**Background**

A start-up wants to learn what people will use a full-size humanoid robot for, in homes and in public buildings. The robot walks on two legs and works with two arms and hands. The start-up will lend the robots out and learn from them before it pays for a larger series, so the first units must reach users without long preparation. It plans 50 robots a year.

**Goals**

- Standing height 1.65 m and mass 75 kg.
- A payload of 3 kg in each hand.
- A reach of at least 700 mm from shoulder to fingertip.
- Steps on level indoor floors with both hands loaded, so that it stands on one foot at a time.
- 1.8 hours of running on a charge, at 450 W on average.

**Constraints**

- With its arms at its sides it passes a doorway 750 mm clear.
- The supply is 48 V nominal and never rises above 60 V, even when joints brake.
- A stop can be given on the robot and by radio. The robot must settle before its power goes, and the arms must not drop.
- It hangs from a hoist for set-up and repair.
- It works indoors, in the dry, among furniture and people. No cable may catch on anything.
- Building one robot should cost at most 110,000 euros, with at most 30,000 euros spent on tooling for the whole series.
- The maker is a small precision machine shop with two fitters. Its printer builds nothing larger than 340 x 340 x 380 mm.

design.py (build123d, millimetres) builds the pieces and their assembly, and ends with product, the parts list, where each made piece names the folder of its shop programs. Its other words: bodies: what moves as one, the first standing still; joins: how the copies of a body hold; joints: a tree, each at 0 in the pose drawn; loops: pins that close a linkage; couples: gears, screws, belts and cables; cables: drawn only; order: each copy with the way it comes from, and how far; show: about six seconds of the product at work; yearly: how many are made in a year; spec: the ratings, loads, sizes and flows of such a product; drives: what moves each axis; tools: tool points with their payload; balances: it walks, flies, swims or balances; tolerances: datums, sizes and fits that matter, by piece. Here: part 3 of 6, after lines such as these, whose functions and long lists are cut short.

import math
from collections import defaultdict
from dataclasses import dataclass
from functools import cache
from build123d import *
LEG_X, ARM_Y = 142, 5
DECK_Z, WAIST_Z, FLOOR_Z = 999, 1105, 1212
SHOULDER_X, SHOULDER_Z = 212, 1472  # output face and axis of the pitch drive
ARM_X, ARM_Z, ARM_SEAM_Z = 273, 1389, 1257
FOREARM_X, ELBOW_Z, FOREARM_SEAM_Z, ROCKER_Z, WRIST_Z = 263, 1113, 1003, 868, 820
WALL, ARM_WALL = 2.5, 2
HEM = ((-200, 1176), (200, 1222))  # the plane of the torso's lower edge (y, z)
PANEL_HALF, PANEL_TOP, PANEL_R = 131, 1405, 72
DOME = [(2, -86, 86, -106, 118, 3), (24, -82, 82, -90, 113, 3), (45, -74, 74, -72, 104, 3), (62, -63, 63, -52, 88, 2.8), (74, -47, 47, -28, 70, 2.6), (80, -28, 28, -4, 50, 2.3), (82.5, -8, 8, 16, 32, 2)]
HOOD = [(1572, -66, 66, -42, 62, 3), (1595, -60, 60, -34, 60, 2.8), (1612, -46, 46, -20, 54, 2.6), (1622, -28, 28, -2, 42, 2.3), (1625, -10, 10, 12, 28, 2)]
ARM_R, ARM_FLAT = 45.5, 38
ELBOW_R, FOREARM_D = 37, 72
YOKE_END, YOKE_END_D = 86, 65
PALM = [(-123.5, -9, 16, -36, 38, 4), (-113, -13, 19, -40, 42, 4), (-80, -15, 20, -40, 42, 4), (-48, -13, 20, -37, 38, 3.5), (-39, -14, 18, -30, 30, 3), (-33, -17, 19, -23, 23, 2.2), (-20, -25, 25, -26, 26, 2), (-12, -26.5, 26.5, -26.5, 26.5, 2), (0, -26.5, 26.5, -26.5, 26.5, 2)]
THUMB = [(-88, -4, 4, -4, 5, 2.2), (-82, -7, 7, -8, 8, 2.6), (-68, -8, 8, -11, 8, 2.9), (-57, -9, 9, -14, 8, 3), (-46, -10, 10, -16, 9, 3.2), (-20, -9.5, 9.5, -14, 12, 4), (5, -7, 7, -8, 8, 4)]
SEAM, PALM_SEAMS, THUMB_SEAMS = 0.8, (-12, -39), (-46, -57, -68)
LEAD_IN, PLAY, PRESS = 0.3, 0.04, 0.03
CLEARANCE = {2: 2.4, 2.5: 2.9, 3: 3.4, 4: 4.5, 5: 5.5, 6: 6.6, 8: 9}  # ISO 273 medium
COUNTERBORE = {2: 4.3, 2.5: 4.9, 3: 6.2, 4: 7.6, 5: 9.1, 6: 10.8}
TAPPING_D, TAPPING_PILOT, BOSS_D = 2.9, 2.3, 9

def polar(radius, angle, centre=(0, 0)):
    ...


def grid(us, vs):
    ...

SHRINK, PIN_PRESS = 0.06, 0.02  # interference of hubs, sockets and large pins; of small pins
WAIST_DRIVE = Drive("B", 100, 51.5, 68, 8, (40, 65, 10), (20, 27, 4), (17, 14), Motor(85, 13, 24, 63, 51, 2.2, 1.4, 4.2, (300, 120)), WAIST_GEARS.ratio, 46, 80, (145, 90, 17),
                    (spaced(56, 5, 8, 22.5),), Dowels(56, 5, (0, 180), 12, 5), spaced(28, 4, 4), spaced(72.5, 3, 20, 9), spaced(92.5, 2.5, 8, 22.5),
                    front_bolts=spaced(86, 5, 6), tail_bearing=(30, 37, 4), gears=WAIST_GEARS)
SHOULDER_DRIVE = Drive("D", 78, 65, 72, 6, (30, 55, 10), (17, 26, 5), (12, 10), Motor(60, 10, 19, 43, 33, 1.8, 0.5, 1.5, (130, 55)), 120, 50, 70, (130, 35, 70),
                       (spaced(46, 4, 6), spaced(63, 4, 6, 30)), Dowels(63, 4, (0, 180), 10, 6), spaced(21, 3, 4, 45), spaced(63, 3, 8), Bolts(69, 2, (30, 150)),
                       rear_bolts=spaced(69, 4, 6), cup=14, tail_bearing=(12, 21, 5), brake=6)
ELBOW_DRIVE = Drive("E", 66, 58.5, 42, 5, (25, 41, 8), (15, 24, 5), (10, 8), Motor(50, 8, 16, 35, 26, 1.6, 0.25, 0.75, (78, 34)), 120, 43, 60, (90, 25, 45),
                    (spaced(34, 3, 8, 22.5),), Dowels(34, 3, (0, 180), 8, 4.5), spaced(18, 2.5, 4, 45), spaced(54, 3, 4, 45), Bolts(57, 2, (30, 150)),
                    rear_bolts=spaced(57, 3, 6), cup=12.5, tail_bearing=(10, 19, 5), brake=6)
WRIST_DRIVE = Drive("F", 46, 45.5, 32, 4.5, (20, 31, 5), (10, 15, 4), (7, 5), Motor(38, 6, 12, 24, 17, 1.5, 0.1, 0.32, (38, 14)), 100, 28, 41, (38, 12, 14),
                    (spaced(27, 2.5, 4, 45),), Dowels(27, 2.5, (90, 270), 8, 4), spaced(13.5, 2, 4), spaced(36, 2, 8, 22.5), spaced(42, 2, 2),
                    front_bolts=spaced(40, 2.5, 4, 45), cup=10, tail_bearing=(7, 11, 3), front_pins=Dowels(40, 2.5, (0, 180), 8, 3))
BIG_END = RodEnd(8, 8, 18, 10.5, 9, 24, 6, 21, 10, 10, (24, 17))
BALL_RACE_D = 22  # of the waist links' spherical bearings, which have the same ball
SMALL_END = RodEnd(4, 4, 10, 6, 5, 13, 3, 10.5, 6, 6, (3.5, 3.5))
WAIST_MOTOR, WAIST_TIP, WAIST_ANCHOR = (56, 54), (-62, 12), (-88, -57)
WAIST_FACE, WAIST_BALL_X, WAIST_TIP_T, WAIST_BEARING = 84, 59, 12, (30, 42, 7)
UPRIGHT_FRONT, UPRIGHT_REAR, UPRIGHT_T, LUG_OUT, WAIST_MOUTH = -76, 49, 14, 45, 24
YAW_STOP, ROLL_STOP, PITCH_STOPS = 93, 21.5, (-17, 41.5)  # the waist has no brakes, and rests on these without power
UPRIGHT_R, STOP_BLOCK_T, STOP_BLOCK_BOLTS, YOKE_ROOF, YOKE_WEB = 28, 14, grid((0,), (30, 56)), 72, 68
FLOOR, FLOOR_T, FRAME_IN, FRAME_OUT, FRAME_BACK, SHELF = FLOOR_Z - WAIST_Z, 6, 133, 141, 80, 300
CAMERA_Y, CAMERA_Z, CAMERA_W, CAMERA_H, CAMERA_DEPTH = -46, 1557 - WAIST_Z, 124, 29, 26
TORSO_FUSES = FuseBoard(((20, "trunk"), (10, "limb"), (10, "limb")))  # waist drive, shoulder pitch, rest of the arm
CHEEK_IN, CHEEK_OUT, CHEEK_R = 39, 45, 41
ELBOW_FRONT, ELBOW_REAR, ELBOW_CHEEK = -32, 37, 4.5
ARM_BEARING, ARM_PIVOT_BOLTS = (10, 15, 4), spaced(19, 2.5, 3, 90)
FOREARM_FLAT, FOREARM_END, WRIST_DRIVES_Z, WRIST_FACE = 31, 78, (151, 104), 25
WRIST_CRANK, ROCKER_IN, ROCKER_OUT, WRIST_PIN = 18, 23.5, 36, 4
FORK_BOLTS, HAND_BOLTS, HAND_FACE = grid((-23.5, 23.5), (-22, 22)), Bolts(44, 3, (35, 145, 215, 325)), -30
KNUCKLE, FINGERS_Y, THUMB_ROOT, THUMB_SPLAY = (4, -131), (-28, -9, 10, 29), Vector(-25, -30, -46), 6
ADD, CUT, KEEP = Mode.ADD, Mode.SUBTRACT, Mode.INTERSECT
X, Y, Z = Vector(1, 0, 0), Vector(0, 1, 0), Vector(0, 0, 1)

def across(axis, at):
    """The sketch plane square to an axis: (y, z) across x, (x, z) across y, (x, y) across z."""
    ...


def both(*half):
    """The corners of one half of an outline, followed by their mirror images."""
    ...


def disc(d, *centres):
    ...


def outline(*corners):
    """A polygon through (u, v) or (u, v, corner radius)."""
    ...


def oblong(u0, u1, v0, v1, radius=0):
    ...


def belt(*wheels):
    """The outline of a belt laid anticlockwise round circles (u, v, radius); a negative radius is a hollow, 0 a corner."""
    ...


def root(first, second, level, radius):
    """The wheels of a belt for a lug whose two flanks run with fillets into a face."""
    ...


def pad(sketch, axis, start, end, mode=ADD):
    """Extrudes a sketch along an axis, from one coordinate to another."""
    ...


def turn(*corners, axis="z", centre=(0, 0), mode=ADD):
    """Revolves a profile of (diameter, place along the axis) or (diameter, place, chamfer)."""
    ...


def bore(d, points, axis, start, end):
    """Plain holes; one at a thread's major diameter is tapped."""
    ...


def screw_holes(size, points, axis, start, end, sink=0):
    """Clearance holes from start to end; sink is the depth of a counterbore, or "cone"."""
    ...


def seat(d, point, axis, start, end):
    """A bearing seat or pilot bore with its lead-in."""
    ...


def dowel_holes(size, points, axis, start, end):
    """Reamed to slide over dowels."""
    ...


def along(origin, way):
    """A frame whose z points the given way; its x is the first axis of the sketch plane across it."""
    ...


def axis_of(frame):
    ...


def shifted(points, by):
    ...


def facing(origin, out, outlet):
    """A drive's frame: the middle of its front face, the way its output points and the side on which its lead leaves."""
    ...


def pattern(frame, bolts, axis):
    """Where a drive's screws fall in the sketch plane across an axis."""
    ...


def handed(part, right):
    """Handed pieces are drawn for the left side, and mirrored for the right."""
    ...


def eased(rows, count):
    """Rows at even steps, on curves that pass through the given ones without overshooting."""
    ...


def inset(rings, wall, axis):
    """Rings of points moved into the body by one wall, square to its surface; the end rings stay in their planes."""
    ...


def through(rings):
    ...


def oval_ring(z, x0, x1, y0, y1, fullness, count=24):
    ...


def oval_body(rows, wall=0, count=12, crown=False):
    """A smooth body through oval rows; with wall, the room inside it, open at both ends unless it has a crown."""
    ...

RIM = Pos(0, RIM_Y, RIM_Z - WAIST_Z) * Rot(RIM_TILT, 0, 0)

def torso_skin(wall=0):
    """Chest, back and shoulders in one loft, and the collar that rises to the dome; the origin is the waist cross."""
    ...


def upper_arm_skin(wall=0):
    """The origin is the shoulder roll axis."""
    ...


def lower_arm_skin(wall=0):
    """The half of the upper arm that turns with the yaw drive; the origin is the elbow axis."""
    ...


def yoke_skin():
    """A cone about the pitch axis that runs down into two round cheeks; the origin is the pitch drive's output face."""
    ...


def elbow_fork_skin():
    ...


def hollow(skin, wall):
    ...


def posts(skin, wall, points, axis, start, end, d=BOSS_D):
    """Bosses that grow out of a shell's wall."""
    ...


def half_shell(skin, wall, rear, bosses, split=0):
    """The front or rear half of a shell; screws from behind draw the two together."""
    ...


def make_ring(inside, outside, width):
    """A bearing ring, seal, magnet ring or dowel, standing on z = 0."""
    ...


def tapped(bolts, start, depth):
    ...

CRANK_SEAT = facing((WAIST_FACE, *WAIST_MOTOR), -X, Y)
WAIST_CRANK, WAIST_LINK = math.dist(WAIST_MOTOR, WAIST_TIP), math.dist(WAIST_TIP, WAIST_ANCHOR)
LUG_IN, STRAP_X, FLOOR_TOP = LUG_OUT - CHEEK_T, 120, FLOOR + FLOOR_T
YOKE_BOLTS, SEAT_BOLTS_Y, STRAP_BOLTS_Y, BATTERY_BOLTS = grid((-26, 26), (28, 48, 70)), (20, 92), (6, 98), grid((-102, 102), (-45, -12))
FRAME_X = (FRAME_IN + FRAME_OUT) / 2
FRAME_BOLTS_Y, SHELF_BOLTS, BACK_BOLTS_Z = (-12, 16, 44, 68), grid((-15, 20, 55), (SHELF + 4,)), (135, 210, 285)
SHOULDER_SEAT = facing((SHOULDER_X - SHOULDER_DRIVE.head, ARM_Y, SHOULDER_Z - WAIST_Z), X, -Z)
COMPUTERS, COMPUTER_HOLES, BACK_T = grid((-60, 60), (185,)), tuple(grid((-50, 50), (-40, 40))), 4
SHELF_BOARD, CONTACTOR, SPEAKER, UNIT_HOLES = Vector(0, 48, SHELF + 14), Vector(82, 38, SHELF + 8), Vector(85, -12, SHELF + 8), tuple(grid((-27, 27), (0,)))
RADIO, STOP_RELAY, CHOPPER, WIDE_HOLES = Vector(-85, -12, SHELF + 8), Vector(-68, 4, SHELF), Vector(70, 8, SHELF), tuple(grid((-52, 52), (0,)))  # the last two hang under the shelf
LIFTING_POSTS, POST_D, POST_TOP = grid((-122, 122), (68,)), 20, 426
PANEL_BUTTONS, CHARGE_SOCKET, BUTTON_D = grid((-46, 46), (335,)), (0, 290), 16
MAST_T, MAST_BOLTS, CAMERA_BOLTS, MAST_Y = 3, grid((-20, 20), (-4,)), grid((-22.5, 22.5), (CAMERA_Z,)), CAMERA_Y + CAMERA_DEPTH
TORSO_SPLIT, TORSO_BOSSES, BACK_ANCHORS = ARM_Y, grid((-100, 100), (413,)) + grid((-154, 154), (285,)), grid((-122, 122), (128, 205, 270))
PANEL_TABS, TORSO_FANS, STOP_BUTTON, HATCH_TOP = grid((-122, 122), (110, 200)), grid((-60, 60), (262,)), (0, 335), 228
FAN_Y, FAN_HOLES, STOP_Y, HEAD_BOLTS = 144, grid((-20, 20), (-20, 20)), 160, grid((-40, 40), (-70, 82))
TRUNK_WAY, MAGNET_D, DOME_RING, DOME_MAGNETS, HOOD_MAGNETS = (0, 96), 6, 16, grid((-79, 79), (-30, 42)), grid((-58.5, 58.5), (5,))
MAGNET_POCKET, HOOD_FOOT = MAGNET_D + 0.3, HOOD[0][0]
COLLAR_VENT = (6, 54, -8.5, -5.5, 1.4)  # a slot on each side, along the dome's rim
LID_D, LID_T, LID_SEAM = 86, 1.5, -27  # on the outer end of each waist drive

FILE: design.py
def make_waist_stop():
    """Under the yoke's roof. At either end of the pitch one of its two lands lies on an upright's round top, whatever the roll."""
    back, forward = PITCH_STOPS

    def land(angle, y):
        return polar(y, -angle, polar(UPRIGHT_R, 90 - angle))

    with BuildPart() as block:
        nose, heel = land(forward, UPRIGHT_FRONT - 1), land(back, UPRIGHT_REAR - UPRIGHT_T / 2)
        tail = YOKE_WEB, heel[1] + (YOKE_WEB - heel[0]) * math.tan(math.radians(-back))
        pad(outline((YOKE_WEB, YOKE_ROOF, 1), (10, YOKE_ROOF), (-30, YOKE_ROOF + 9, 4), nose, land(forward, UPRIGHT_FRONT + UPRIGHT_T), heel, tail), "x", -STOP_BLOCK_T / 2, STOP_BLOCK_T / 2)
        bore(6, STOP_BLOCK_BOLTS, "z", YOKE_ROOF, YOKE_ROOF - 13.5)
    return block.part


def make_waist_seat():
    d, (y, z) = WAIST_DRIVE, WAIST_MOTOR
    with BuildPart() as plate:
        pad(belt((0, 0, d.od / 2), (46, FLOOR - z, 0), (-46, FLOOR - z, 0)), "x", -6, 0)
        pad(oblong(-44, 44, FLOOR - z - 12, FLOOR - z), "x", -14, 0)
        bore(d.head_d + 2, [(0, 0)], "x", -6, 0)
        screw_holes(5, pattern(Pos(0, -y, -z) * CRANK_SEAT, d.front_bolts, "x"), "x", -6, 0, "cone")
        pad(oblong(-9, 9, 30, 60), "x", -14, -6, CUT)
        bore(5, [(-7, v - y) for v in SEAT_BOLTS_Y], "z", FLOOR - z, FLOOR - z - 8)
    return plate.part


def make_waist_strap():
    with BuildPart() as strap:
        pad(outline((-14, FLOOR), (-14, 70, 10), (-6, 62, 6), (-12, 40, 7), (20, 40), (106, 80), (106, FLOOR)) - disc(WAIST_DRIVE.od + 0.2, WAIST_MOTOR), "x", -5, 5)
        bore(5, grid((0,), STRAP_BOLTS_Y), "z", FLOOR, FLOOR - 8)
    return strap.part


def make_waist_lid():
    """Closes the drive's bore; a seam sets off the field over the terminals. Its y points up."""
    with BuildPart() as lid:
        turn((0, 0), (LID_D, 0), (LID_D, LID_T, 0.4), (0, LID_T))
        pad(oblong(-LID_D / 2, LID_D / 2, LID_SEAM - 1, LID_SEAM), "z", LID_T - 0.4, LID_T, CUT)
    return lid.part


def make_waist_crank():
    """In its drive's frame; the arm points along x."""
    d, face = WAIST_DRIVE, WAIST_FACE - WAIST_BALL_X - BIG_END.half
    with BuildPart() as crank:
        pad(belt((0, 0, 37), (75, -75, -60), (WAIST_CRANK, 0, 12), (75, 75, -60)), "z", d.head - 1, face)
        pad(disc(16, (WAIST_CRANK, 0)), "z", face - WAIST_TIP_T, face)
        seat(d.head_d + PLAY, (0, 0), "z", d.head - 1, d.head)
        screw_holes(5, d.outputs[0].points, "z", face, d.head, 5)
        dowel_holes(d.pins.size, d.pins.points, "z", face, d.head)
        bore(34, [(0, 0)], "z", face, d.head)
        bore(BIG_END.bolt, [(WAIST_CRANK, 0)], "z", face, face - WAIST_TIP_T)
    return crank.part


def make_waist_link():
    with BuildPart() as link:
        pad(belt((0, 0, 14), (22, -20, -14), (WAIST_LINK - 22, -20, -14), (WAIST_LINK, 0, 14), (WAIST_LINK - 22, 20, -14), (22, 20, -14)), "z", -4, 4)
        bore(BALL_RACE_D - SHRINK, grid((0, WAIST_LINK), (0,)), "z", -4, 4)
    return link.part


def make_torso_floor():
    with BuildPart() as floor:
        pad(outline(*both((112, -66, 15), (FRAME_OUT + 1.5, -22, 10), (FRAME_OUT + 1.5, FRAME_BACK - 4, 5), (128, FRAME_BACK + 10, 9), (128, 110, 12))), "z", FLOOR, FLOOR_TOP)
        screw_holes(6, YOKE_BOLTS, "z", FLOOR_TOP, FLOOR, "cone")
        screw_holes(5, grid((7 - WAIST_FACE, WAIST_FACE - 7), SEAT_BOLTS_Y) + grid((-STRAP_X, STRAP_X), STRAP_BOLTS_Y), "z", FLOOR_TOP, FLOOR, "cone")
        screw_holes(5, BATTERY_BOLTS, "z", FLOOR, FLOOR_TOP)
        screw_holes(4, grid((-FRAME_X, FRAME_X), FRAME_BOLTS_Y), "z", FLOOR, FLOOR_TOP, "cone")
        pad(oblong(-85, 85, -90, 4, 12) + oblong(-60, -14, 87, 104, 7) + oblong(14, 60, 87, 104, 7), "z", FLOOR, FLOOR_TOP, CUT)  # open at the front, where the waist cranks rise
        bore(16, [TRUNK_WAY], "z", FLOOR, FLOOR_TOP)
    return floor.part


def make_torso_side():
    """Drawn about its own middle plane."""
    centre, half = (ARM_Y, SHOULDER_Z - WAIST_Z), (FRAME_OUT - FRAME_IN) / 2
    with BuildPart() as plate:
        pad(belt((-20, FLOOR_TOP, 0), (FRAME_BACK, FLOOR_TOP, 0), (FRAME_BACK, SHELF + 20, 0), (*centre, 41)), "x", -half, half)
        pad(oblong(-6, 60, 132, 200, 12) + oblong(-10, 60, 214, 286, 12) + disc(44, centre) + disc(18, (ARM_Y, SHELF + 20)), "x", -half, half, CUT)
        screw_holes(4, pattern(SHOULDER_SEAT, SHOULDER_DRIVE.rear_bolts, "x") + SHELF_BOLTS, "x", -half, half)
        bore(4, grid((0,), FRAME_BOLTS_Y), "z", FLOOR_TOP, FLOOR_TOP + 10)
        bore(4, grid((0,), BACK_BOLTS_Z), "y", FRAME_BACK, FRAME_BACK - 10)
    return plate.part


def make_torso_shelf():
    with BuildPart() as shelf:
        pad(oblong(-FRAME_IN, FRAME_IN, -32, 88), "z", SHELF, SHELF + 8)
        bore(3, shifted(TORSO_FUSES.holes, tuple(SHELF_BOARD)), "z", SHELF, SHELF + 8)
        for holes, units in ((UNIT_HOLES, (CONTACTOR, SPEAKER, RADIO)), (WIDE_HOLES, (STOP_RELAY, CHOPPER))):
            bore(4, [hole for unit in units for hole in shifted(holes, tuple(unit))], "z", SHELF, SHELF + 8)
        bore(4, MAST_BOLTS, "z", SHELF, SHELF + 8)
        screw_holes(8, LIFTING_POSTS, "z", SHELF, SHELF + 8)
        pad(oblong(-36, 36, 20, 74, 9) + oblong(-102, -54, 20, 74, 9), "z", SHELF, SHELF + 8, CUT)
        for s in (1, -1):
            bore(4, SHELF_BOLTS, "x", s * FRAME_IN, s * (FRAME_IN - 10))
    return shelf.part


def make_torso_back():
    with BuildPart() as plate:
        pad(oblong(-FRAME_OUT, FRAME_OUT, FLOOR_TOP + 3, SHELF - 4, 5), "y", FRAME_BACK, FRAME_BACK + BACK_T)
        screw_holes(4, grid((-FRAME_X, FRAME_X), BACK_BOLTS_Z), "y", FRAME_BACK, FRAME_BACK + BACK_T)
        bore(3, [hole for at in COMPUTERS for hole in shifted(COMPUTER_HOLES, at)] + BACK_ANCHORS, "y", FRAME_BACK, FRAME_BACK + BACK_T)
        for x, z in COMPUTERS:
            pad(oblong(x - 38, x + 38, z - 38, z + 38, 10) + oblong(x - 45, x + 45, 245, 282, 10), "y", FRAME_BACK, FRAME_BACK + BACK_T, CUT)
    return plate.part


def make_battery():
    with BuildPart() as pack:
        pad(oblong(-115, 115, -51, 77, 8), "z", FLOOR_TOP, FLOOR_TOP + 135)
        chamfer(pack.edges().group_by(Axis.Z)[-1], 3)
        pad(oblong(-6, 20, 34, 48, 3), "z", FLOOR_TOP + 135, FLOOR_TOP + 145)  # keyed power socket
        pad(oblong(-55, 55, -84, -40, 10) - oblong(-47, 47, -77, -30, 4), "z", FLOOR_TOP + 100, FLOOR_TOP + 116)  # handle
        bore(5, BATTERY_BOLTS, "z", FLOOR_TOP, FLOOR_TOP + 8)
    return pack.part


def make_fan():
    with BuildPart() as fan:
        pad(oblong(-25, 25, -25, 25, 4) - disc(47) - disc(3.4, *FAN_HOLES), "z", 0, 10)
        with BuildSketch(Plane.XY.offset(2)):
            Circle(11)
            with PolarLocations(16, 7):
                Rectangle(16, 4, rotation=20)
        extrude(amount=6)  # blades
    return fan.part


def make_stop_button():
    with BuildPart() as button:
        turn((0, -36), (22, -36), (22, 0), (29, 0), (29, 4), (18, 4), (18, 9), (32, 9), (32, 17, 3), (0, 17))
    return button.part


def make_panel_part(socket):
    """A push button, or a socket with its key, for a 16 mm panel hole."""
    with BuildPart() as part:
        face = -9 if socket else 3
        turn((0, -24), (BUTTON_D, -24), (BUTTON_D, 0), (19, 0), (19, 2, 0.5), (12, 2), (12, face), (0, face))
        if socket:
            pad(oblong(-1, 1, 4.5, 6.5), "z", face, 0)
    return part.part


def make_lifting_post():
    """Rises from the shelf through the back of the shoulder; an M8 swivel eye is screwed into it to hang the robot."""
    length = POST_TOP - SHELF - 8
    with BuildPart() as post:
        turn((0, 0), (POST_D, 0, 0.5), (POST_D, length, 0.5), (0, length))
        bore(8, [(0, 0)], "z", 0, 19)
        bore(8, [(0, 0)], "z", length, length - 16)
    return post.part


def make_camera_mast():
    foot = SHELF + 8
    with BuildPart() as mast:
        pad(outline((MAST_Y, foot, 2 * MAST_T), (6, foot), (6, foot + MAST_T), (MAST_Y + MAST_T, foot + MAST_T, MAST_T), (MAST_Y + MAST_T, CAMERA_Z + 9), (MAST_Y, CAMERA_Z + 9)), "x", -30, 30)
        screw_holes(4, MAST_BOLTS, "z", foot + MAST_T, foot)
        screw_holes(4, CAMERA_BOLTS, "y", MAST_Y + MAST_T, MAST_Y)
    return mast.part


CAMERA_WINDOWS = [(-47, 0), (11, 0), (29, 0), (47, 0)]


def make_camera():
    with BuildPart() as camera:
        pad(oblong(-CAMERA_W / 2, CAMERA_W / 2, -CAMERA_H / 2, CAMERA_H / 2, 14), "y", CAMERA_Y, MAST_Y)
        chamfer(camera.edges().group_by(Axis.Y)[0], 2)
        add(make_camera_optics(), mode=CUT)
        bore(4, shifted(CAMERA_BOLTS, (0, -CAMERA_Z)), "y", MAST_Y, MAST_Y - 6)
    return camera.part


def make_camera_optics():
    with BuildPart() as optics:
        pad(disc(12, *CAMERA_WINDOWS) + oblong(-21, -1, -6, 6, 5.5), "y", CAMERA_Y, CAMERA_Y + 6)
        pad(oblong(-50, 50, -3, 3), "y", CAMERA_Y + 3, CAMERA_Y + 6)
    return optics.part


def panel_outline(grow=0):
    return outline(*both((PANEL_HALF + grow, 50), (PANEL_HALF - 5 + grow, PANEL_TOP - WAIST_Z + grow, PANEL_R + grow)))


def below_hem():
    return outline(*shifted(HEM, (0, -WAIST_Z)), (200, -100), (-200, -100))


def chest_y(z):
    """Where the chest panel's face lies."""
    return -80 - (z - 85) * math.tan(math.radians(23))


def head_holes(d, start, end, bolts=HEAD_BOLTS, mode=CUT):
    extrude((RIM * Pos(0, 0, start) * disc(d, *bolts)).faces(), amount=end - start, mode=mode)


def on_left(points):
    return [point for point in points if point[0] > 0]


def torso_quarter(rear):
    """The left half of the chest or the back."""
    with BuildPart() as shell:
        add(half_shell(torso_skin, WALL, rear, on_left(TORSO_BOSSES), TORSO_SPLIT))
        pad(oblong(-250, 0, -250, 250), "z", -100, 600, CUT)  # two prints, bonded and filled before painting
        pad(below_hem(), "x", -250, 250, CUT)
        pad(oblong(-45, 45, -32, 50, 10), "z", 380, 520, CUT)  # way for the camera mast
        bolts = [b for b in on_left(HEAD_BOLTS) if (b[1] > 0) == rear]
        head_holes(BOSS_D, -9, -1, bolts, ADD)
        head_holes(TAPPING_PILOT, -10, 1, bolts)
        magnets = [m for m in on_left(DOME_MAGNETS) if (m[1] > 0) == rear]
        head_holes(BOSS_D, -4, -1, magnets, ADD)
        head_holes(MAGNET_POCKET, -2, 1, magnets)
    return shell.part


def back_anchors(points):
    """Sunk bosses that are screwed to the back plate."""
    add(posts(torso_skin, WALL, points, "y", FRAME_BACK + BACK_T, 200, 11))
    bore(CLEARANCE[3], points, "y", FRAME_BACK, 100)
    bore(COUNTERBORE[3], points, "y", FRAME_BACK + BACK_T + 4, 200)


@cache
def back_shell():
    fan = on_left(TORSO_FANS)[0]
    with BuildSketch() as vents:
        with Locations(fan):
            with GridLocations(1, 8, 1, 5):
                Rectangle(30, 5)
    with BuildPart() as shell:
        add(torso_quarter(True))
        back_anchors([point for point in on_left(BACK_ANCHORS) if point[1] > HATCH_TOP])
        add(posts(torso_skin, WALL, shifted(FAN_HOLES, fan), "y", FAN_Y, 200, 7))
        bore(TAPPING_PILOT, shifted(FAN_HOLES, fan), "y", FAN_Y, FAN_Y + 7)
        pad(vents.sketch, "y", 130, 200, CUT)
        extrude((RIM * (across("x", 80) * oblong(*COLLAR_VENT))).faces(), amount=30, mode=CUT)
        for centre, d in ((STOP_BUTTON, 22), (CHARGE_SOCKET, BUTTON_D), (*on_left(PANEL_BUTTONS), BUTTON_D)):  # IEC 60947-5-1 panel holes
            pad(disc(2 * d, centre), "y", STOP_Y - 16, STOP_Y)
            turn((0, 130), (2 * d - 8, 130), (2 * d - 8, STOP_Y - 3), (d + 0.3, STOP_Y - 3), (d + 0.3, STOP_Y), (2 * d - 8, STOP_Y), (2 * d - 8, STOP_Y + 3), (0, STOP_Y + 3), axis="y", centre=centre, mode=CUT)
        bore(POST_D + 1, on_left(LIFTING_POSTS), "z", SHELF + 60, POST_TOP + 30)
        pad(oblong(0, 250, -10, 200), "z", HATCH_TOP + 0.2, 600, KEEP)
    return shell.part


def make_back_shell(right):
    return handed(back_shell(), right)


def make_back_hatch():
    with BuildPart() as hatch:
        add(hollow(torso_skin, WALL))
        pad(oblong(-250, 250, TORSO_SPLIT, 200), "z", 0, HATCH_TOP - 0.2, KEEP)
        pad(below_hem(), "x", -250, 250, CUT)
        back_anchors([point for point in BACK_ANCHORS if point[1] < HATCH_TOP])
    return hatch.part


@cache
def chest_shell():
    with BuildPart() as tabs:
        for x, z in on_left(PANEL_TABS):
            y = chest_y(z) + 22
            pad(oblong(x - 5.5, x + 40, z - 8, z + 8, 4), "y", y, y + 5)
            bore(MAGNET_POCKET, [(x, z)], "y", y, y + 3)
        add(torso_skin(WALL / 2), mode=KEEP)
    with BuildPart() as shell:
        add(torso_quarter(False))
        pad(panel_outline(), "y", -250, -40, CUT)
        add(tabs.part)
        bore(5.5, [(s * x, z - WAIST_Z) for s in (1, -1) for x, z in ((71, 1497), (80, 1501), (80, 1494))], "y", -120, -55)  # microphones
    return shell.part


def make_chest_shell(right):
    return handed(chest_shell(), right)


def make_chest_panel():
    with BuildPart() as panel:
        add(hollow(torso_skin, WALL))
        pad(panel_outline(-0.5), "y", -250, -40, KEEP)
        pad(below_hem(), "x", -250, 250, CUT)
        for x, z in PANEL_TABS:
            add(posts(torso_skin, WALL, [(x, z)], "y", chest_y(z) + 22, -250))
            bore(MAGNET_POCKET, [(x, z)], "y", chest_y(z) + 22, chest_y(z) + 19)
        with BuildPart(mode=Mode.PRIVATE) as field:  # sunk field of the name plate
            pad(oblong(-91, 91, 1284 - WAIST_Z, 1312 - WAIST_Z, 2), "y", -160, -100)
            add(Pos(0, 1, 0) * torso_skin(), mode=CUT)
        add(field.part, mode=CUT)
    return panel.part


def rim_plate(margin, mode=ADD):
    """The dome's footprint less a margin, lying on the collar."""
    thickness, x0, x1, y0, y1, fullness = DOME[0]
    edge = Edge.make_spline(oval_ring(0, x0 + margin, x1 - margin, y0 + margin, y1 - margin, fullness), periodic=True, parameters=list(range(25)))
    extrude(RIM * Face(Wire([edge])), amount=thickness, dir=axis_of(RIM), mode=mode)


def make_dome_ring():
    """Bonded under the dome; it drops round the head base, and four pairs of magnets hold it."""
    with BuildPart() as ring:
        rim_plate(0)
        rim_plate(DOME_RING, CUT)
        head_holes(MAGNET_POCKET, -1, 3, DOME_MAGNETS)
    return ring.part


def make_head_base():
    """The plate under the dome, and the plinth round the camera."""
    with BuildPart() as base:
        pad(oblong(-67, 67, -42, 62, 22), "z", 380, HOOD[0][0] - WAIST_Z)
        split(bisect_by=Plane(RIM).offset(1))
        rim_plate(DOME_RING + 0.4)
        pad(oblong(-64, 64, -39, 59, 19), "z", 380, 520, CUT)
        pad(oblong(-CAMERA_W / 2 - 0.5, CAMERA_W / 2 + 0.5, CAMERA_Z - 15, CAMERA_Z + 40, 14), "y", -60, MAST_Y + 0.5, CUT)
        head_holes(CLEARANCE[3], -1, 3)
        pad(disc(12, *HOOD_MAGNETS), "z", HOOD_FOOT - WAIST_Z - 5, HOOD_FOOT - WAIST_Z)
        bore(MAGNET_POCKET, HOOD_MAGNETS, "z", HOOD_FOOT - WAIST_Z - 2, HOOD_FOOT - WAIST_Z)
    return base.part


def make_hood():
    with BuildPart() as hood:
        add(oval_body(HOOD, count=8))
        add(oval_body([(z - 2, x0 + 2, x1 - 2, y0 + 2, y1 - 2, n) for z, x0, x1, y0, y1, n in HOOD], count=8), mode=CUT)
        split(bisect_by=Plane(Pos(0, 0, WAIST_Z) * RIM).offset(DOME[0][0] + 0.3))
        pad(disc(12, *HOOD_MAGNETS), "z", HOOD_FOOT, HOOD_FOOT + 3.5)
        bore(MAGNET_POCKET, HOOD_MAGNETS, "z", HOOD_FOOT, HOOD_FOOT + 2)
    return hood.part


DOME_WALL = 2


def dome_room():
    rings = inset([oval_ring(*row) for row in eased(DOME, 12)], DOME_WALL, Z)
    rings[0], rings[-1] = [p - Z * 0.2 for p in rings[0]], [p - Z * DOME_WALL for p in oval_ring(*DOME[-1])]
    return through(rings)


def make_dome():
    with BuildPart() as dome:
        add(oval_body(DOME))
        add(dome_room(), mode=CUT)
    return dome.part

# ================================================================ upper arm: the origin is the shoulder roll axis, then the elbow axis
SHOULDER_ROLL_SEAT = facing((0, SHOULDER_DRIVE.head - CHEEK_IN, 0), -Y, -Z)
ROLL_BACK = SHOULDER_DRIVE.head + SHOULDER_DRIVE.length - CHEEK_IN
ARM_YAW_SEAT = facing((0, 0, ARM_SEAM_Z + ELBOW_DRIVE.head - ARM_Z), -Z, -Y)
YAW_BACK = ARM_YAW_SEAT.position.Z + ELBOW_DRIVE.length
ELBOW_SEAT = facing((0, ELBOW_FRONT + ELBOW_DRIVE.head, 0), -Y, Z)
ELBOW_BACK = ELBOW_FRONT + ELBOW_DRIVE.head + ELBOW_DRIVE.length
ELBOW_OFFSET, ELBOW_RISE = ARM_X - FOREARM_X, ARM_SEAM_Z - ELBOW_Z
SHOULDER_PLATE, ELBOW_PLATE = ROLL_BACK + 5.5, ELBOW_BACK + 5
SHOULDER_SADDLE, SADDLE_FLOOR, ELBOW_SADDLE = ROLL_BACK - 14, YAW_BACK + 21, ELBOW_BACK - 12  # each link cradles its drive
YAW_SCREWS = pattern(ARM_YAW_SEAT, ELBOW_DRIVE.rear_bolts, "z")
UPPER_BOSSES, UPPER_ANCHORS, LOWER_BOSSES, LOWER_ANCHORS = grid((-37, 37), (-50,)), grid((-9, 9), (-54,)), grid((-26, 46), (105,)), grid((ELBOW_OFFSET,), (95, 122))
FORK_FLOOR = FOREARM_SEAM_Z + 3 - ELBOW_Z
FOREARM_SEAT = facing((0, 0, FORK_FLOOR), -Z, X)


def arm_pivot_holes(centre, inner, outer):
    bore(ARM_BEARING[0] + PLAY, [centre], "y", inner, outer)
    bore(ARM_PIVOT_BOLTS.size, shifted(pattern(along((0, 0, 0), Y), ARM_PIVOT_BOLTS, "y"), centre), "y", inner, outer)


YOKE_ROLL, YOKE_BORE, YOKE_BASE = (ARM_X - SHOULDER_X, ARM_Z - SHOULDER_Z), 54, 7
CAP_SCREW = (5, 30.5)  # the cap's screw, from behind: back from the yoke's end, and its seat's radius


def yoke_gap():
    return belt((*YOKE_ROLL, ARM_R + 1), (6, -140, 0), (140, -140, 0), (140, -13, 0)) + oblong(-10, 40, -140, -54)


@cache
def yoke_casting():
    with BuildPart() as yoke:
        add(yoke_skin())
        pad(yoke_gap(), "y", -CHEEK_IN, CHEEK_IN, CUT)
        bore(YOKE_BORE, [(0, 0)], "x", YOKE_BASE, 110)
    return yoke.part


def make_shoulder_yoke(right):
    d = SHOULDER_DRIVE
    with BuildPart() as yoke:
        add(yoke_casting())
        bore(d.head_d + PLAY, [(0, 0)], "x", -2, 0)
        bore(16, [(0, 0)], "x", 0, YOKE_BASE)
        screw_holes(4, d.outputs[0].points, "x", YOKE_BASE, 0)
        screw_holes(4, shifted(d.outputs[1].points, YOKE_ROLL), "y", -CHEEK_OUT, -CHEEK_IN)
        dowel_holes(d.pins.size, d.pins.points, "x", 0, d.pins.proud + 1.5)
        dowel_holes(d.pins.size, shifted(d.pins.points, YOKE_ROLL), "y", -CHEEK_OUT, -CHEEK_IN)  # the dowels go in from outside and end flush
        arm_pivot_holes(YOKE_ROLL, CHEEK_IN, CHEEK_OUT)
        screw_holes(3, [(YOKE_END - CAP_SCREW[0], 0)], "y", CHEEK_OUT, 20, CHEEK_OUT - CAP_SCREW[1])
        bore(16, [(44, 0)], "z", -55, -20)  # cable way
    return handed(yoke.part, right)


def make_yoke_cap():
    with BuildPart() as cap:
        turn((YOKE_BORE - 4.6, -10), (YOKE_BORE - 0.6, -10, 0.5), (YOKE_BORE - 0.6, 1, 0.8), (0, 1), (0, -1), (YOKE_BORE - 4.6, -1))
        pad(oblong(19, 25.5, -4.5, 4.5), "z", -9.5, -1)
        bore(TAPPING_PILOT, [(0, -CAP_SCREW[0])], "x", 18, 30)
    return cap.part


def make_arm_pivot(cheek):
    with BuildPart() as pivot:
        turn((0, -cheek - ARM_BEARING[2]), (ARM_BEARING[0], -cheek - ARM_BEARING[2], 0.5), (ARM_BEARING[0], 0), (26, 0), (26, 2, 0.5), (0, 2))
        screw_holes(ARM_PIVOT_BOLTS.size, ARM_PIVOT_BOLTS.points, "z", 2, 0)
    return pivot.part


def drive_back_plate(d, at, back, face):
    """The screw holes of a drive that is held by its rear, and the seat of the pivot bearing behind it."""
    screw_holes(d.rear_bolts.size, pattern(at, d.rear_bolts, "y"), "y", face, back, "cone")
    seat(ARM_BEARING[1], (0, 0), "y", face, face - ARM_BEARING[2])
    bore(ARM_BEARING[1] - 2, [(0, 0)], "y", face, back)


def make_shoulder_link():
    with BuildPart() as link:
        pad(belt((0, 0, 41), (-23, YAW_BACK, 0), (23, YAW_BACK, 0)), "y", SHOULDER_SADDLE, SHOULDER_PLATE)
        pad(disc(SHOULDER_DRIVE.od + 0.1) + oblong(-50, 50, -6, 50) + oblong(-26, 26, SADDLE_FLOOR, 0, 8.5), "y", SHOULDER_SADDLE, ROLL_BACK, CUT)
        pad(outline(*both((33, -33, 30), (33, SHOULDER_SADDLE))), "z", YAW_BACK, YAW_BACK + 7)
        drive_back_plate(SHOULDER_DRIVE, SHOULDER_ROLL_SEAT, ROLL_BACK, SHOULDER_PLATE)
        screw_holes(3, YAW_SCREWS, "z", SADDLE_FLOOR, YAW_BACK)
        bore(26, [(0, 0)], "z", YAW_BACK, YAW_BACK + 7)
        bore(3, UPPER_ANCHORS, "y", SHOULDER_PLATE, SHOULDER_PLATE - 6.5)
    return link.part


def make_elbow_link(right):
    d, x = ELBOW_DRIVE, ELBOW_OFFSET
    with BuildPart() as link:
        pad(belt((0, 0, 33), (23, 36, 10), (x + 36, 66, -20), (x + 16, ELBOW_RISE + 1, 0), (x - 16, ELBOW_RISE + 1, 0), (x - 36, 66, -20), (-22, 23, 8)), "y", ELBOW_SADDLE, ELBOW_PLATE)
        pad(disc(d.od + 0.1) + oblong(-50, 50, -50, 17) + oblong(-3.5, 13.5, 0, 48, 8.4), "y", ELBOW_SADDLE, ELBOW_BACK, CUT)
        pad(belt((x, 0, 22.8), (x + 24.5, ELBOW_SADDLE, -8.5), (x + 16, ELBOW_BACK, 0), (x - 16, ELBOW_BACK, 0), (x - 24.5, ELBOW_SADDLE, -8.5)), "z", ELBOW_RISE - 6, ELBOW_RISE + 1)
        drive_back_plate(d, ELBOW_SEAT, ELBOW_BACK, ELBOW_PLATE)
        seat(d.head_d + PLAY, (x, 0), "z", ELBOW_RISE + 1, ELBOW_RISE)
        screw_holes(3, shifted(d.outputs[0].points, (x, 0)), "z", ELBOW_RISE - 6, ELBOW_RISE)
        dowel_holes(d.pins.size, shifted(d.pins.points, (x, 0)), "z", ELBOW_RISE - 6, ELBOW_RISE)
        bore(16, [(x, 0)], "z", ELBOW_RISE - 6, ELBOW_RISE)
        bore(3, LOWER_ANCHORS, "y", ELBOW_PLATE, ELBOW_PLATE - 6.5)
    return handed(link.part, right)


def anchor_bosses(skin, anchors, face):
    add(posts(skin, ARM_WALL, anchors, "y", face, 60))
    bore(CLEARANCE[3], anchors, "y", face, 60)
    bore(COUNTERBORE[3], anchors, "y", face + 3, 60)


@cache
def upper_arm_half(rear):
    with BuildPart() as shell:
        add(half_shell(upper_arm_skin, ARM_WALL, rear, UPPER_BOSSES))
        way = 1 if rear else -1
        bore(2 * ARM_R + 1, [(0, 0)], "y", way * ARM_FLAT, way * 60)  # the yoke's cheek lies here
        bore(83, [(0, 0)], "y", 0, way * 60)
        pad(oblong(-40, -8, -4, 4, 2), "z", 12, 50, CUT)  # cable way
        if rear:
            anchor_bosses(upper_arm_skin, UPPER_ANCHORS, SHOULDER_PLATE)
    return shell.part


def make_upper_arm_shell(rear, right):
    return handed(upper_arm_half(rear), right)


@cache
def lower_arm_half(rear):
    with BuildPart() as shell:
        add(half_shell(lower_arm_skin, ARM_WALL, rear, LOWER_BOSSES))
        bore(ELBOW_DRIVE.od + 0.7, [(0, 0)], "y", -60, 60)
        if rear:
            pad(outline((-33.3, 0), (33.6, 0), (33.6, 68, 6), (-14, 68, 6), (-31, 36, 6)), "y", ELBOW_SADDLE - 0.5, 60, CUT)  # the link shows here
            pad(oblong(-5, 50, -50, 24), "y", 7, 13, CUT)  # cable way
            anchor_bosses(lower_arm_skin, LOWER_ANCHORS, ELBOW_PLATE)
    return shell.part


def make_lower_arm_shell(rear, right):
    return handed(lower_arm_half(rear), right)


def elbow_gap():
    """What the upper arm sweeps out of the fork as the elbow bends."""
    return outline((60, 60), (-45, 60), (-45, -78), (32, -24), (60, -24))


FORK_BORE = 60


@cache
def elbow_casting():
    with BuildPart() as fork:
        add(elbow_fork_skin())
        pad(elbow_gap(), "y", ELBOW_FRONT, ELBOW_REAR, CUT)
        pad(outline((-45, -2), (-7, -52), (-7, -70), (-45, -70)), "y", ELBOW_REAR, 50, CUT)  # takes off the rear cheek's feather edge
        bore(FORK_BORE, [(0, 0)], "z", FORK_FLOOR, 0)
        pad(disc(80) - disc(FOREARM_D - 1), "z", -73, -72, CUT)  # seam
    return fork.part


def make_elbow_fork(right):
    with BuildPart() as fork:
        add(elbow_casting())
        screw_holes(3, ELBOW_DRIVE.outputs[0].points, "y", ELBOW_FRONT - ELBOW_CHEEK, ELBOW_FRONT)
        arm_pivot_holes((0, 0), ELBOW_REAR, ELBOW_REAR + ELBOW_CHEEK)
        bore(WRIST_DRIVE.head_d + 1, [(0, 0)], "z", FORK_FLOOR - 3, FORK_FLOOR)
        screw_holes(WRIST_DRIVE.front_bolts.size, WRIST_DRIVE.front_bolts.points, "z", FORK_FLOOR - 3, FORK_FLOOR)
        dowel_holes(WRIST_DRIVE.front_pins.size, pattern(FOREARM_SEAT, WRIST_DRIVE.front_pins, "z"), "z", FORK_FLOOR - 3, FORK_FLOOR)
        dowel_holes(ELBOW_DRIVE.pins.size, ELBOW_DRIVE.pins.points, "y", ELBOW_FRONT - ELBOW_CHEEK, ELBOW_FRONT)  # the dowels go in from outside and end flush
    return handed(fork.part, right)


# ================================================================ forearm and hand: the origin is the wrist cross
FOREARM_TOP = FOREARM_SEAM_Z + 3 - WRIST_DRIVE.head - WRIST_Z
WRIST_SEATS = [facing((s * WRIST_FACE, 0, z), X * s, Y) for s, z in zip((-1, 1), WRIST_DRIVES_Z)]
ROCKER_RISE, LINK_X, ROD_X, WRIST_LEG = ROCKER_Z - WRIST_Z, ROCKER_IN - SMALL_END.half, ROCKER_OUT + SMALL_END.half, 8
ROCKER_PIN = 8  # rod and link lie 22.5 apart, and cock it with 13 N m at the end of the stroke: 58 MPa on the bush
FOREARM_ROOM, THRUST_RING = 32, (50, 70, 1.5)  # the ring, picked for no play, takes the forearm's tilt off the roll drive's small bearing


def forearm_section():
    return disc(FOREARM_D) & oblong(-FOREARM_FLAT, FOREARM_FLAT, -50, 50)


def make_forearm():
    d = WRIST_DRIVE
    with BuildPart() as forearm:
        pad(disc(FOREARM_D), "z", FOREARM_END, FOREARM_TOP + 1)
        pad(outline(*both((FOREARM_FLAT, 70), (FOREARM_FLAT, 177), (40, 177), (40, 190))), "y", -40, 40, KEEP)
        pad(oblong(-21, 21, -FOREARM_ROOM, FOREARM_ROOM, 17), "z", FOREARM_END, FOREARM_TOP - 4, CUT)
        bore(d.head_d + PLAY, [(0, 0)], "z", FOREARM_TOP, FOREARM_TOP + 1)
        pad(disc(46.5) - disc(34.5), "z", FOREARM_TOP - 1, FOREARM_TOP + 1, CUT)  # the roll drive's screw heads run here
        pad(disc(FOREARM_D + 2) - disc(THRUST_RING[0] - 0.1), "z", FOREARM_TOP, FOREARM_TOP + 1, CUT)
        dowel_holes(d.pins.size, pattern(FOREARM_SEAT, d.pins, "z"), "z", FOREARM_TOP - 4, FOREARM_TOP)
        pad(oblong(-4, 4, -14, 14, 3.5), "z", FOREARM_TOP - 4, FOREARM_TOP, CUT)  # cable way
        screw_holes(2.5, d.outputs[0].points, "z", FOREARM_TOP - 4, FOREARM_TOP)
        for at, s, z in zip(WRIST_SEATS, (-1, 1), WRIST_DRIVES_Z):
            bore(d.od + 0.1, [(0, z)], "x", s * WRIST_FACE, -s * 40)
            bore(d.head_d + 1, [(0, z)], "x", s * WRIST_FACE, s * 40)
            bore(21, [(d.od / 2 - 7.5, z)], "x", s * 20.5, -s * 40)  # the drive's lead passes here on its way in
            screw_holes(d.front_bolts.size, pattern(at, d.front_bolts, "x"), "x", s * FOREARM_FLAT, s * WRIST_FACE, 3)
        bore(3, FORK_BOLTS, "z", FOREARM_END, FOREARM_END + 7)
    return forearm.part


def make_wrist_drive_cap():
    """Bonded to the drive's cover, and drawn out with the drive; a key reaches the cover's screws through it."""
    d = WRIST_DRIVE
    with BuildPart() as cap:
        turn((0, 0), (d.od - 0.4, 0), (d.od - 0.4, 7), (36, 10.5), (0, 10.5))
        screw_holes(2, d.cover_bolts.points, "z", 0, 11, 3)
    return cap.part


def make_wrist_crank():
    """In its drive's frame; the arm points along x."""
    d, face = WRIST_DRIVE, ROCKER_OUT - WRIST_FACE
    with BuildPart() as crank:
        pad(disc(d.head_d), "z", d.head, face)
        pad(belt((0, 0, 9), (WRIST_CRANK, 0, 4.5)), "z", FOREARM_FLAT - WRIST_FACE + 0.4, face)
        screw_holes(2.5, d.outputs[0].points, "z", face, d.head)
        dowel_holes(d.pins.size, d.pins.points, "z", face, d.head)
        bore(15, [(0, 0)], "z", d.head, face - 2)
        bore(SMALL_END.bolt, [(WRIST_CRANK, 0)], "z", face, d.head)
    return crank.part


def make_wrist_fork():
    with BuildPart() as fork:
        pad(forearm_section(), "z", FOREARM_END - 4, FOREARM_END)
        pad(belt((0, 0, 6.5), (14.8, 12, -10), (0, ROCKER_RISE, 6.5), *root(4.8, -26, FOREARM_END - 4, 4.5), (-26, 52, 0), (-37, 16, -30)), "x", -WRIST_LEG - 4, WRIST_LEG + 4)
        pad(belt((0, ROCKER_RISE, 6.5), *root(0, -11, FOREARM_END - 4, 4.5)), "x", 1 - ROCKER_IN, ROCKER_IN - 1)
        pad(oblong(-WRIST_LEG, WRIST_LEG, -20, FOREARM_END - 4, 5.5), "y", -40, 40, CUT)
        bore(WRIST_PIN + 2, [(0, 0)], "x", -20, 20)
        bore(ROCKER_PIN - PRESS, [(0, ROCKER_RISE)], "x", -30, 30)
        screw_holes(3, FORK_BOLTS, "z", FOREARM_END - 4, FOREARM_END)
        pad(oblong(-4.5, 4.5, -30, -4, 4.2), "z", FOREARM_END - 8, FOREARM_END, CUT)  # the hand's cable
    return fork.part


def make_wrist_rocker():
    half = (ROCKER_OUT - ROCKER_IN) / 2
    with BuildPart() as rocker:
        pad(belt((0, 0, 7.5), (WRIST_CRANK, 0, 4.5)), "x", -half, half)
        bore(ROCKER_PIN + 2, [(0, 0)], "x", -half, half)
        bore(SMALL_END.bolt, [(WRIST_CRANK, 0)], "x", -half, half)
    return rocker.part


def make_rocker_pin():
    with BuildPart() as pin:
        turn((0, -27.5), (ROCKER_PIN, -27.5, LEAD_IN), (ROCKER_PIN, 0), (12, 0), (12, 1.5, LEAD_IN), (0, 1.5))
    return pin.part


def make_wrist_cross():
    with BuildPart() as cross:
        pad(oblong(1 - WRIST_LEG, WRIST_LEG - 1, -5.5, 5.5, 1.5), "y", -9, 9)
        bore(WRIST_PIN - PRESS, [(0, 0)], "x", -10, 10)
        bore(WRIST_PIN - 1 - PRESS, [(0, 0)], "y", -10, 10)
    return cross.part


def make_hand_flange():
    half = LINK_X - SMALL_END.half
    with BuildPart() as flange:
        turn((0, HAND_FACE), (53, HAND_FACE), (53, -22), (60, -22), (60, -17), (0, -17))
        for start, end in ((-14, -10), (10, 14)):
            pad(belt((0, 0, 6.5), *root(-6.5, 6.5, -17, 5.5)), "y", start, end)
        pad(oblong(-half, half, -3.5, 3.5), "y", 14, WRIST_CRANK + 3.5)
        bore(WRIST_PIN + 1, [(0, 0)], "y", -20, 30)
        bore(SMALL_END.bolt, [(WRIST_CRANK, 0)], "x", -half, half)
        screw_holes(3, HAND_BOLTS.points, "z", -17, HAND_FACE, 6)
        bore(9, [(0, -20)], "z", -17, HAND_FACE)  # the hand's cable
    return flange.part


def seams(rows, *heights):
    """Grooves round an oval body, at some of its rows."""
    for z, x0, x1, y0, y1, fullness in (row for row in rows if row[0] in heights):
        floor = Edge.make_spline(oval_ring(0, x0 + SEAM, x1 - SEAM, y0 + SEAM, y1 - SEAM, fullness), periodic=True, parameters=list(range(25)))
        pad(oblong(x0 - 3, x1 + 3, y0 - 3, y1 + 3) - Face(Wire([floor])), "z", z - SEAM / 2, z + SEAM / 2, CUT)


def make_palm(right):
    """The origin is the hand's mounting face."""
    with BuildPart() as palm:
        add(oval_body(PALM, count=24))
        seams(PALM, *PALM_SEAMS)
        pad(oblong(-8, 8, -21, -7, 3), "x", 15, 29)  # service plug
        for y in FINGERS_Y:
            pad(belt((*KNUCKLE, 5), (KNUCKLE[0] + 5, -120, 0), (KNUCKLE[0] - 5, -120, 0)), "y", y - 3, y + 3)
        pad(belt((THUMB_ROOT.X, THUMB_ROOT.Y, 7), (0, -18, 8)), "z", THUMB_ROOT.Z + 0.2, THUMB_ROOT.Z + 5)
        tapped(HAND_BOLTS, 0, -6)
    return handed(palm.part, right)


def make_finger():
    """The origin is the knuckle."""
    with BuildPart() as finger:
        pad(belt((0, -5, 9.5), (-13, -32, 8.5), (-7, -34, 8.5)), "y", -8.5, 8.5)
        fillet(finger.edges().filter_by(Plane.XZ), 3)
        for wheels, half in ((((-11, -36, 9), (-25, -51, 7.5)), 7.8), (((-25, -51, 7), (-37, -60, 5)), 7)):
            with BuildPart(mode=Mode.PRIVATE) as phalanx:
                pad(belt(*wheels), "y", -half, half)
                fillet(phalanx.edges().filter_by(Plane.XZ), 3)
            add(phalanx.part)
        pad(oblong(-15, 15, -7.5, 15), "y", -3.2, 3.2, CUT)
        for s in (1, -1):  # the ends of the joint pins, and the edge of the grip pad
            pad(disc(2.5, (0, 0), (-7, -34)) + belt((-3, -8, SEAM / 2), (-14, -32, SEAM / 2)), "y", s * 8, s * 9, CUT)
    return finger.part


def make_thumb_base():
    with BuildPart() as base:
        pad(disc(14), "z", -5, 0)
        extrude(Pos(0, 0, -13) * Rot(0, THUMB_SPLAY, 0) * (Plane.YZ * belt((0, 0, 5), (5, 9, 0), (-5, 9, 0))), amount=3, both=True)
    return base.part


def make_thumb():
    """The origin is its flexing axis."""
    with BuildPart() as thumb:
        add(oval_body(THUMB, count=16))
        seams(THUMB, *THUMB_SEAMS)
        pad(oblong(-20, 20, -7.5, 15), "x", -3.2, 3.2, CUT)
    return thumb.part


# ================================================================ bill of materials, bodies, joints and order of assembly
AL7075, AL6061, STEEL, NYLON = "aluminium 7075-T6", "aluminium 6061-T6", "stainless steel 303", "PA12"
GREY, BLACK, DARK, SILVER = "#cdcdcf paint", "#1d1d1f paint", "#4a4a4d paint", "aluminium"
PIN_STEEL = "alloy steel 42CrMo4"  # the bar is bought quenched and tempered to 30 HRC
CABLED_THROUGH = ("waist yaw", "hip pitch", "hip yaw", "shoulder pitch", "arm yaw", "forearm roll")
FORKED = ("shoulder roll", "elbow")  # a fork slides sideways over these drives, so their dowels go in after it
# Cap screws are class 12.9, button and countersunk screws 10.9; every metric screw is set with medium threadlocker.
CAP, BUTTON, SUNK, TAPPING = "ISO4762", "ISO7380", "ISO10642", "TAPPING"
SCREW_NAMES = {CAP: "Cap screw M", BUTTON: "Button screw M", SUNK: "Countersunk screw M", TAPPING: "Tapping screw "}
PIECES, RECIPES, PLACES, BODIES = {}, {}, defaultdict(list), defaultdict(list, pelvis=[])
JOINS, JOINTS, LOOPS, COUPLES, DRIVES, CABLES, ORDER = [], [], [], [], [], [], []


def made(name, material, finish, make, *sizes, mirror="x"):
    """A piece that the shop makes. mirror: the axis of its own along which it is symmetric, or None for a left and a right piece."""
    return name, {"material": material, "finish": finish}, make, sizes, mirror


def bought(name, sold_as, material, finish, grams, make, *sizes, mirror="x", **more):
    return name, {"bought": sold_as, "material": material, "finish": finish, "grams": grams, **more}, make, sizes, mirror


def thread(size, start, end, male=False):
    return {"male": male, "d": size, "pitch": {2: 0.4, 2.5: 0.45, 3: 0.5, 4: 0.7, 5: 0.8, 6: 1, 8: 1.25, 10: 1.5}[size], "from": list(start), "to": list(end)}


def threads(bolts, start, depth):
    return [thread(bolts.size, (*point, start), (*point, start + depth)) for point in bolts.points]


def ring_grams(inside, outside, width, density=7.8):
    return round(math.pi / 4 * (outside ** 2 - inside ** 2) * width * density / 1000, 1)


def dowel_pin(d, length, finish="ground steel"):
    return bought(f"Dowel pin {d:g}x{length:g}", f"hardened and ground dowel pin {d:g} m6 x {length:g}", "bearing steel", finish, ring_grams(0, d, length), make_ring, 0, d, length)


def last(name):
    return f"{name}-{len(PLACES[name])}"


def attract(first, second):
    JOINS.extend([a, b, "magnet"] for a, b in zip(first, second))


def spread(angle):
    """Both arms held out from the hips."""
    return {"left shoulder roll": angle, "right shoulder roll": angle}


def copies(name):
    make, sizes = RECIPES[name]
    shape = make(*sizes)
    return [place * shape for place in PLACES[name]]
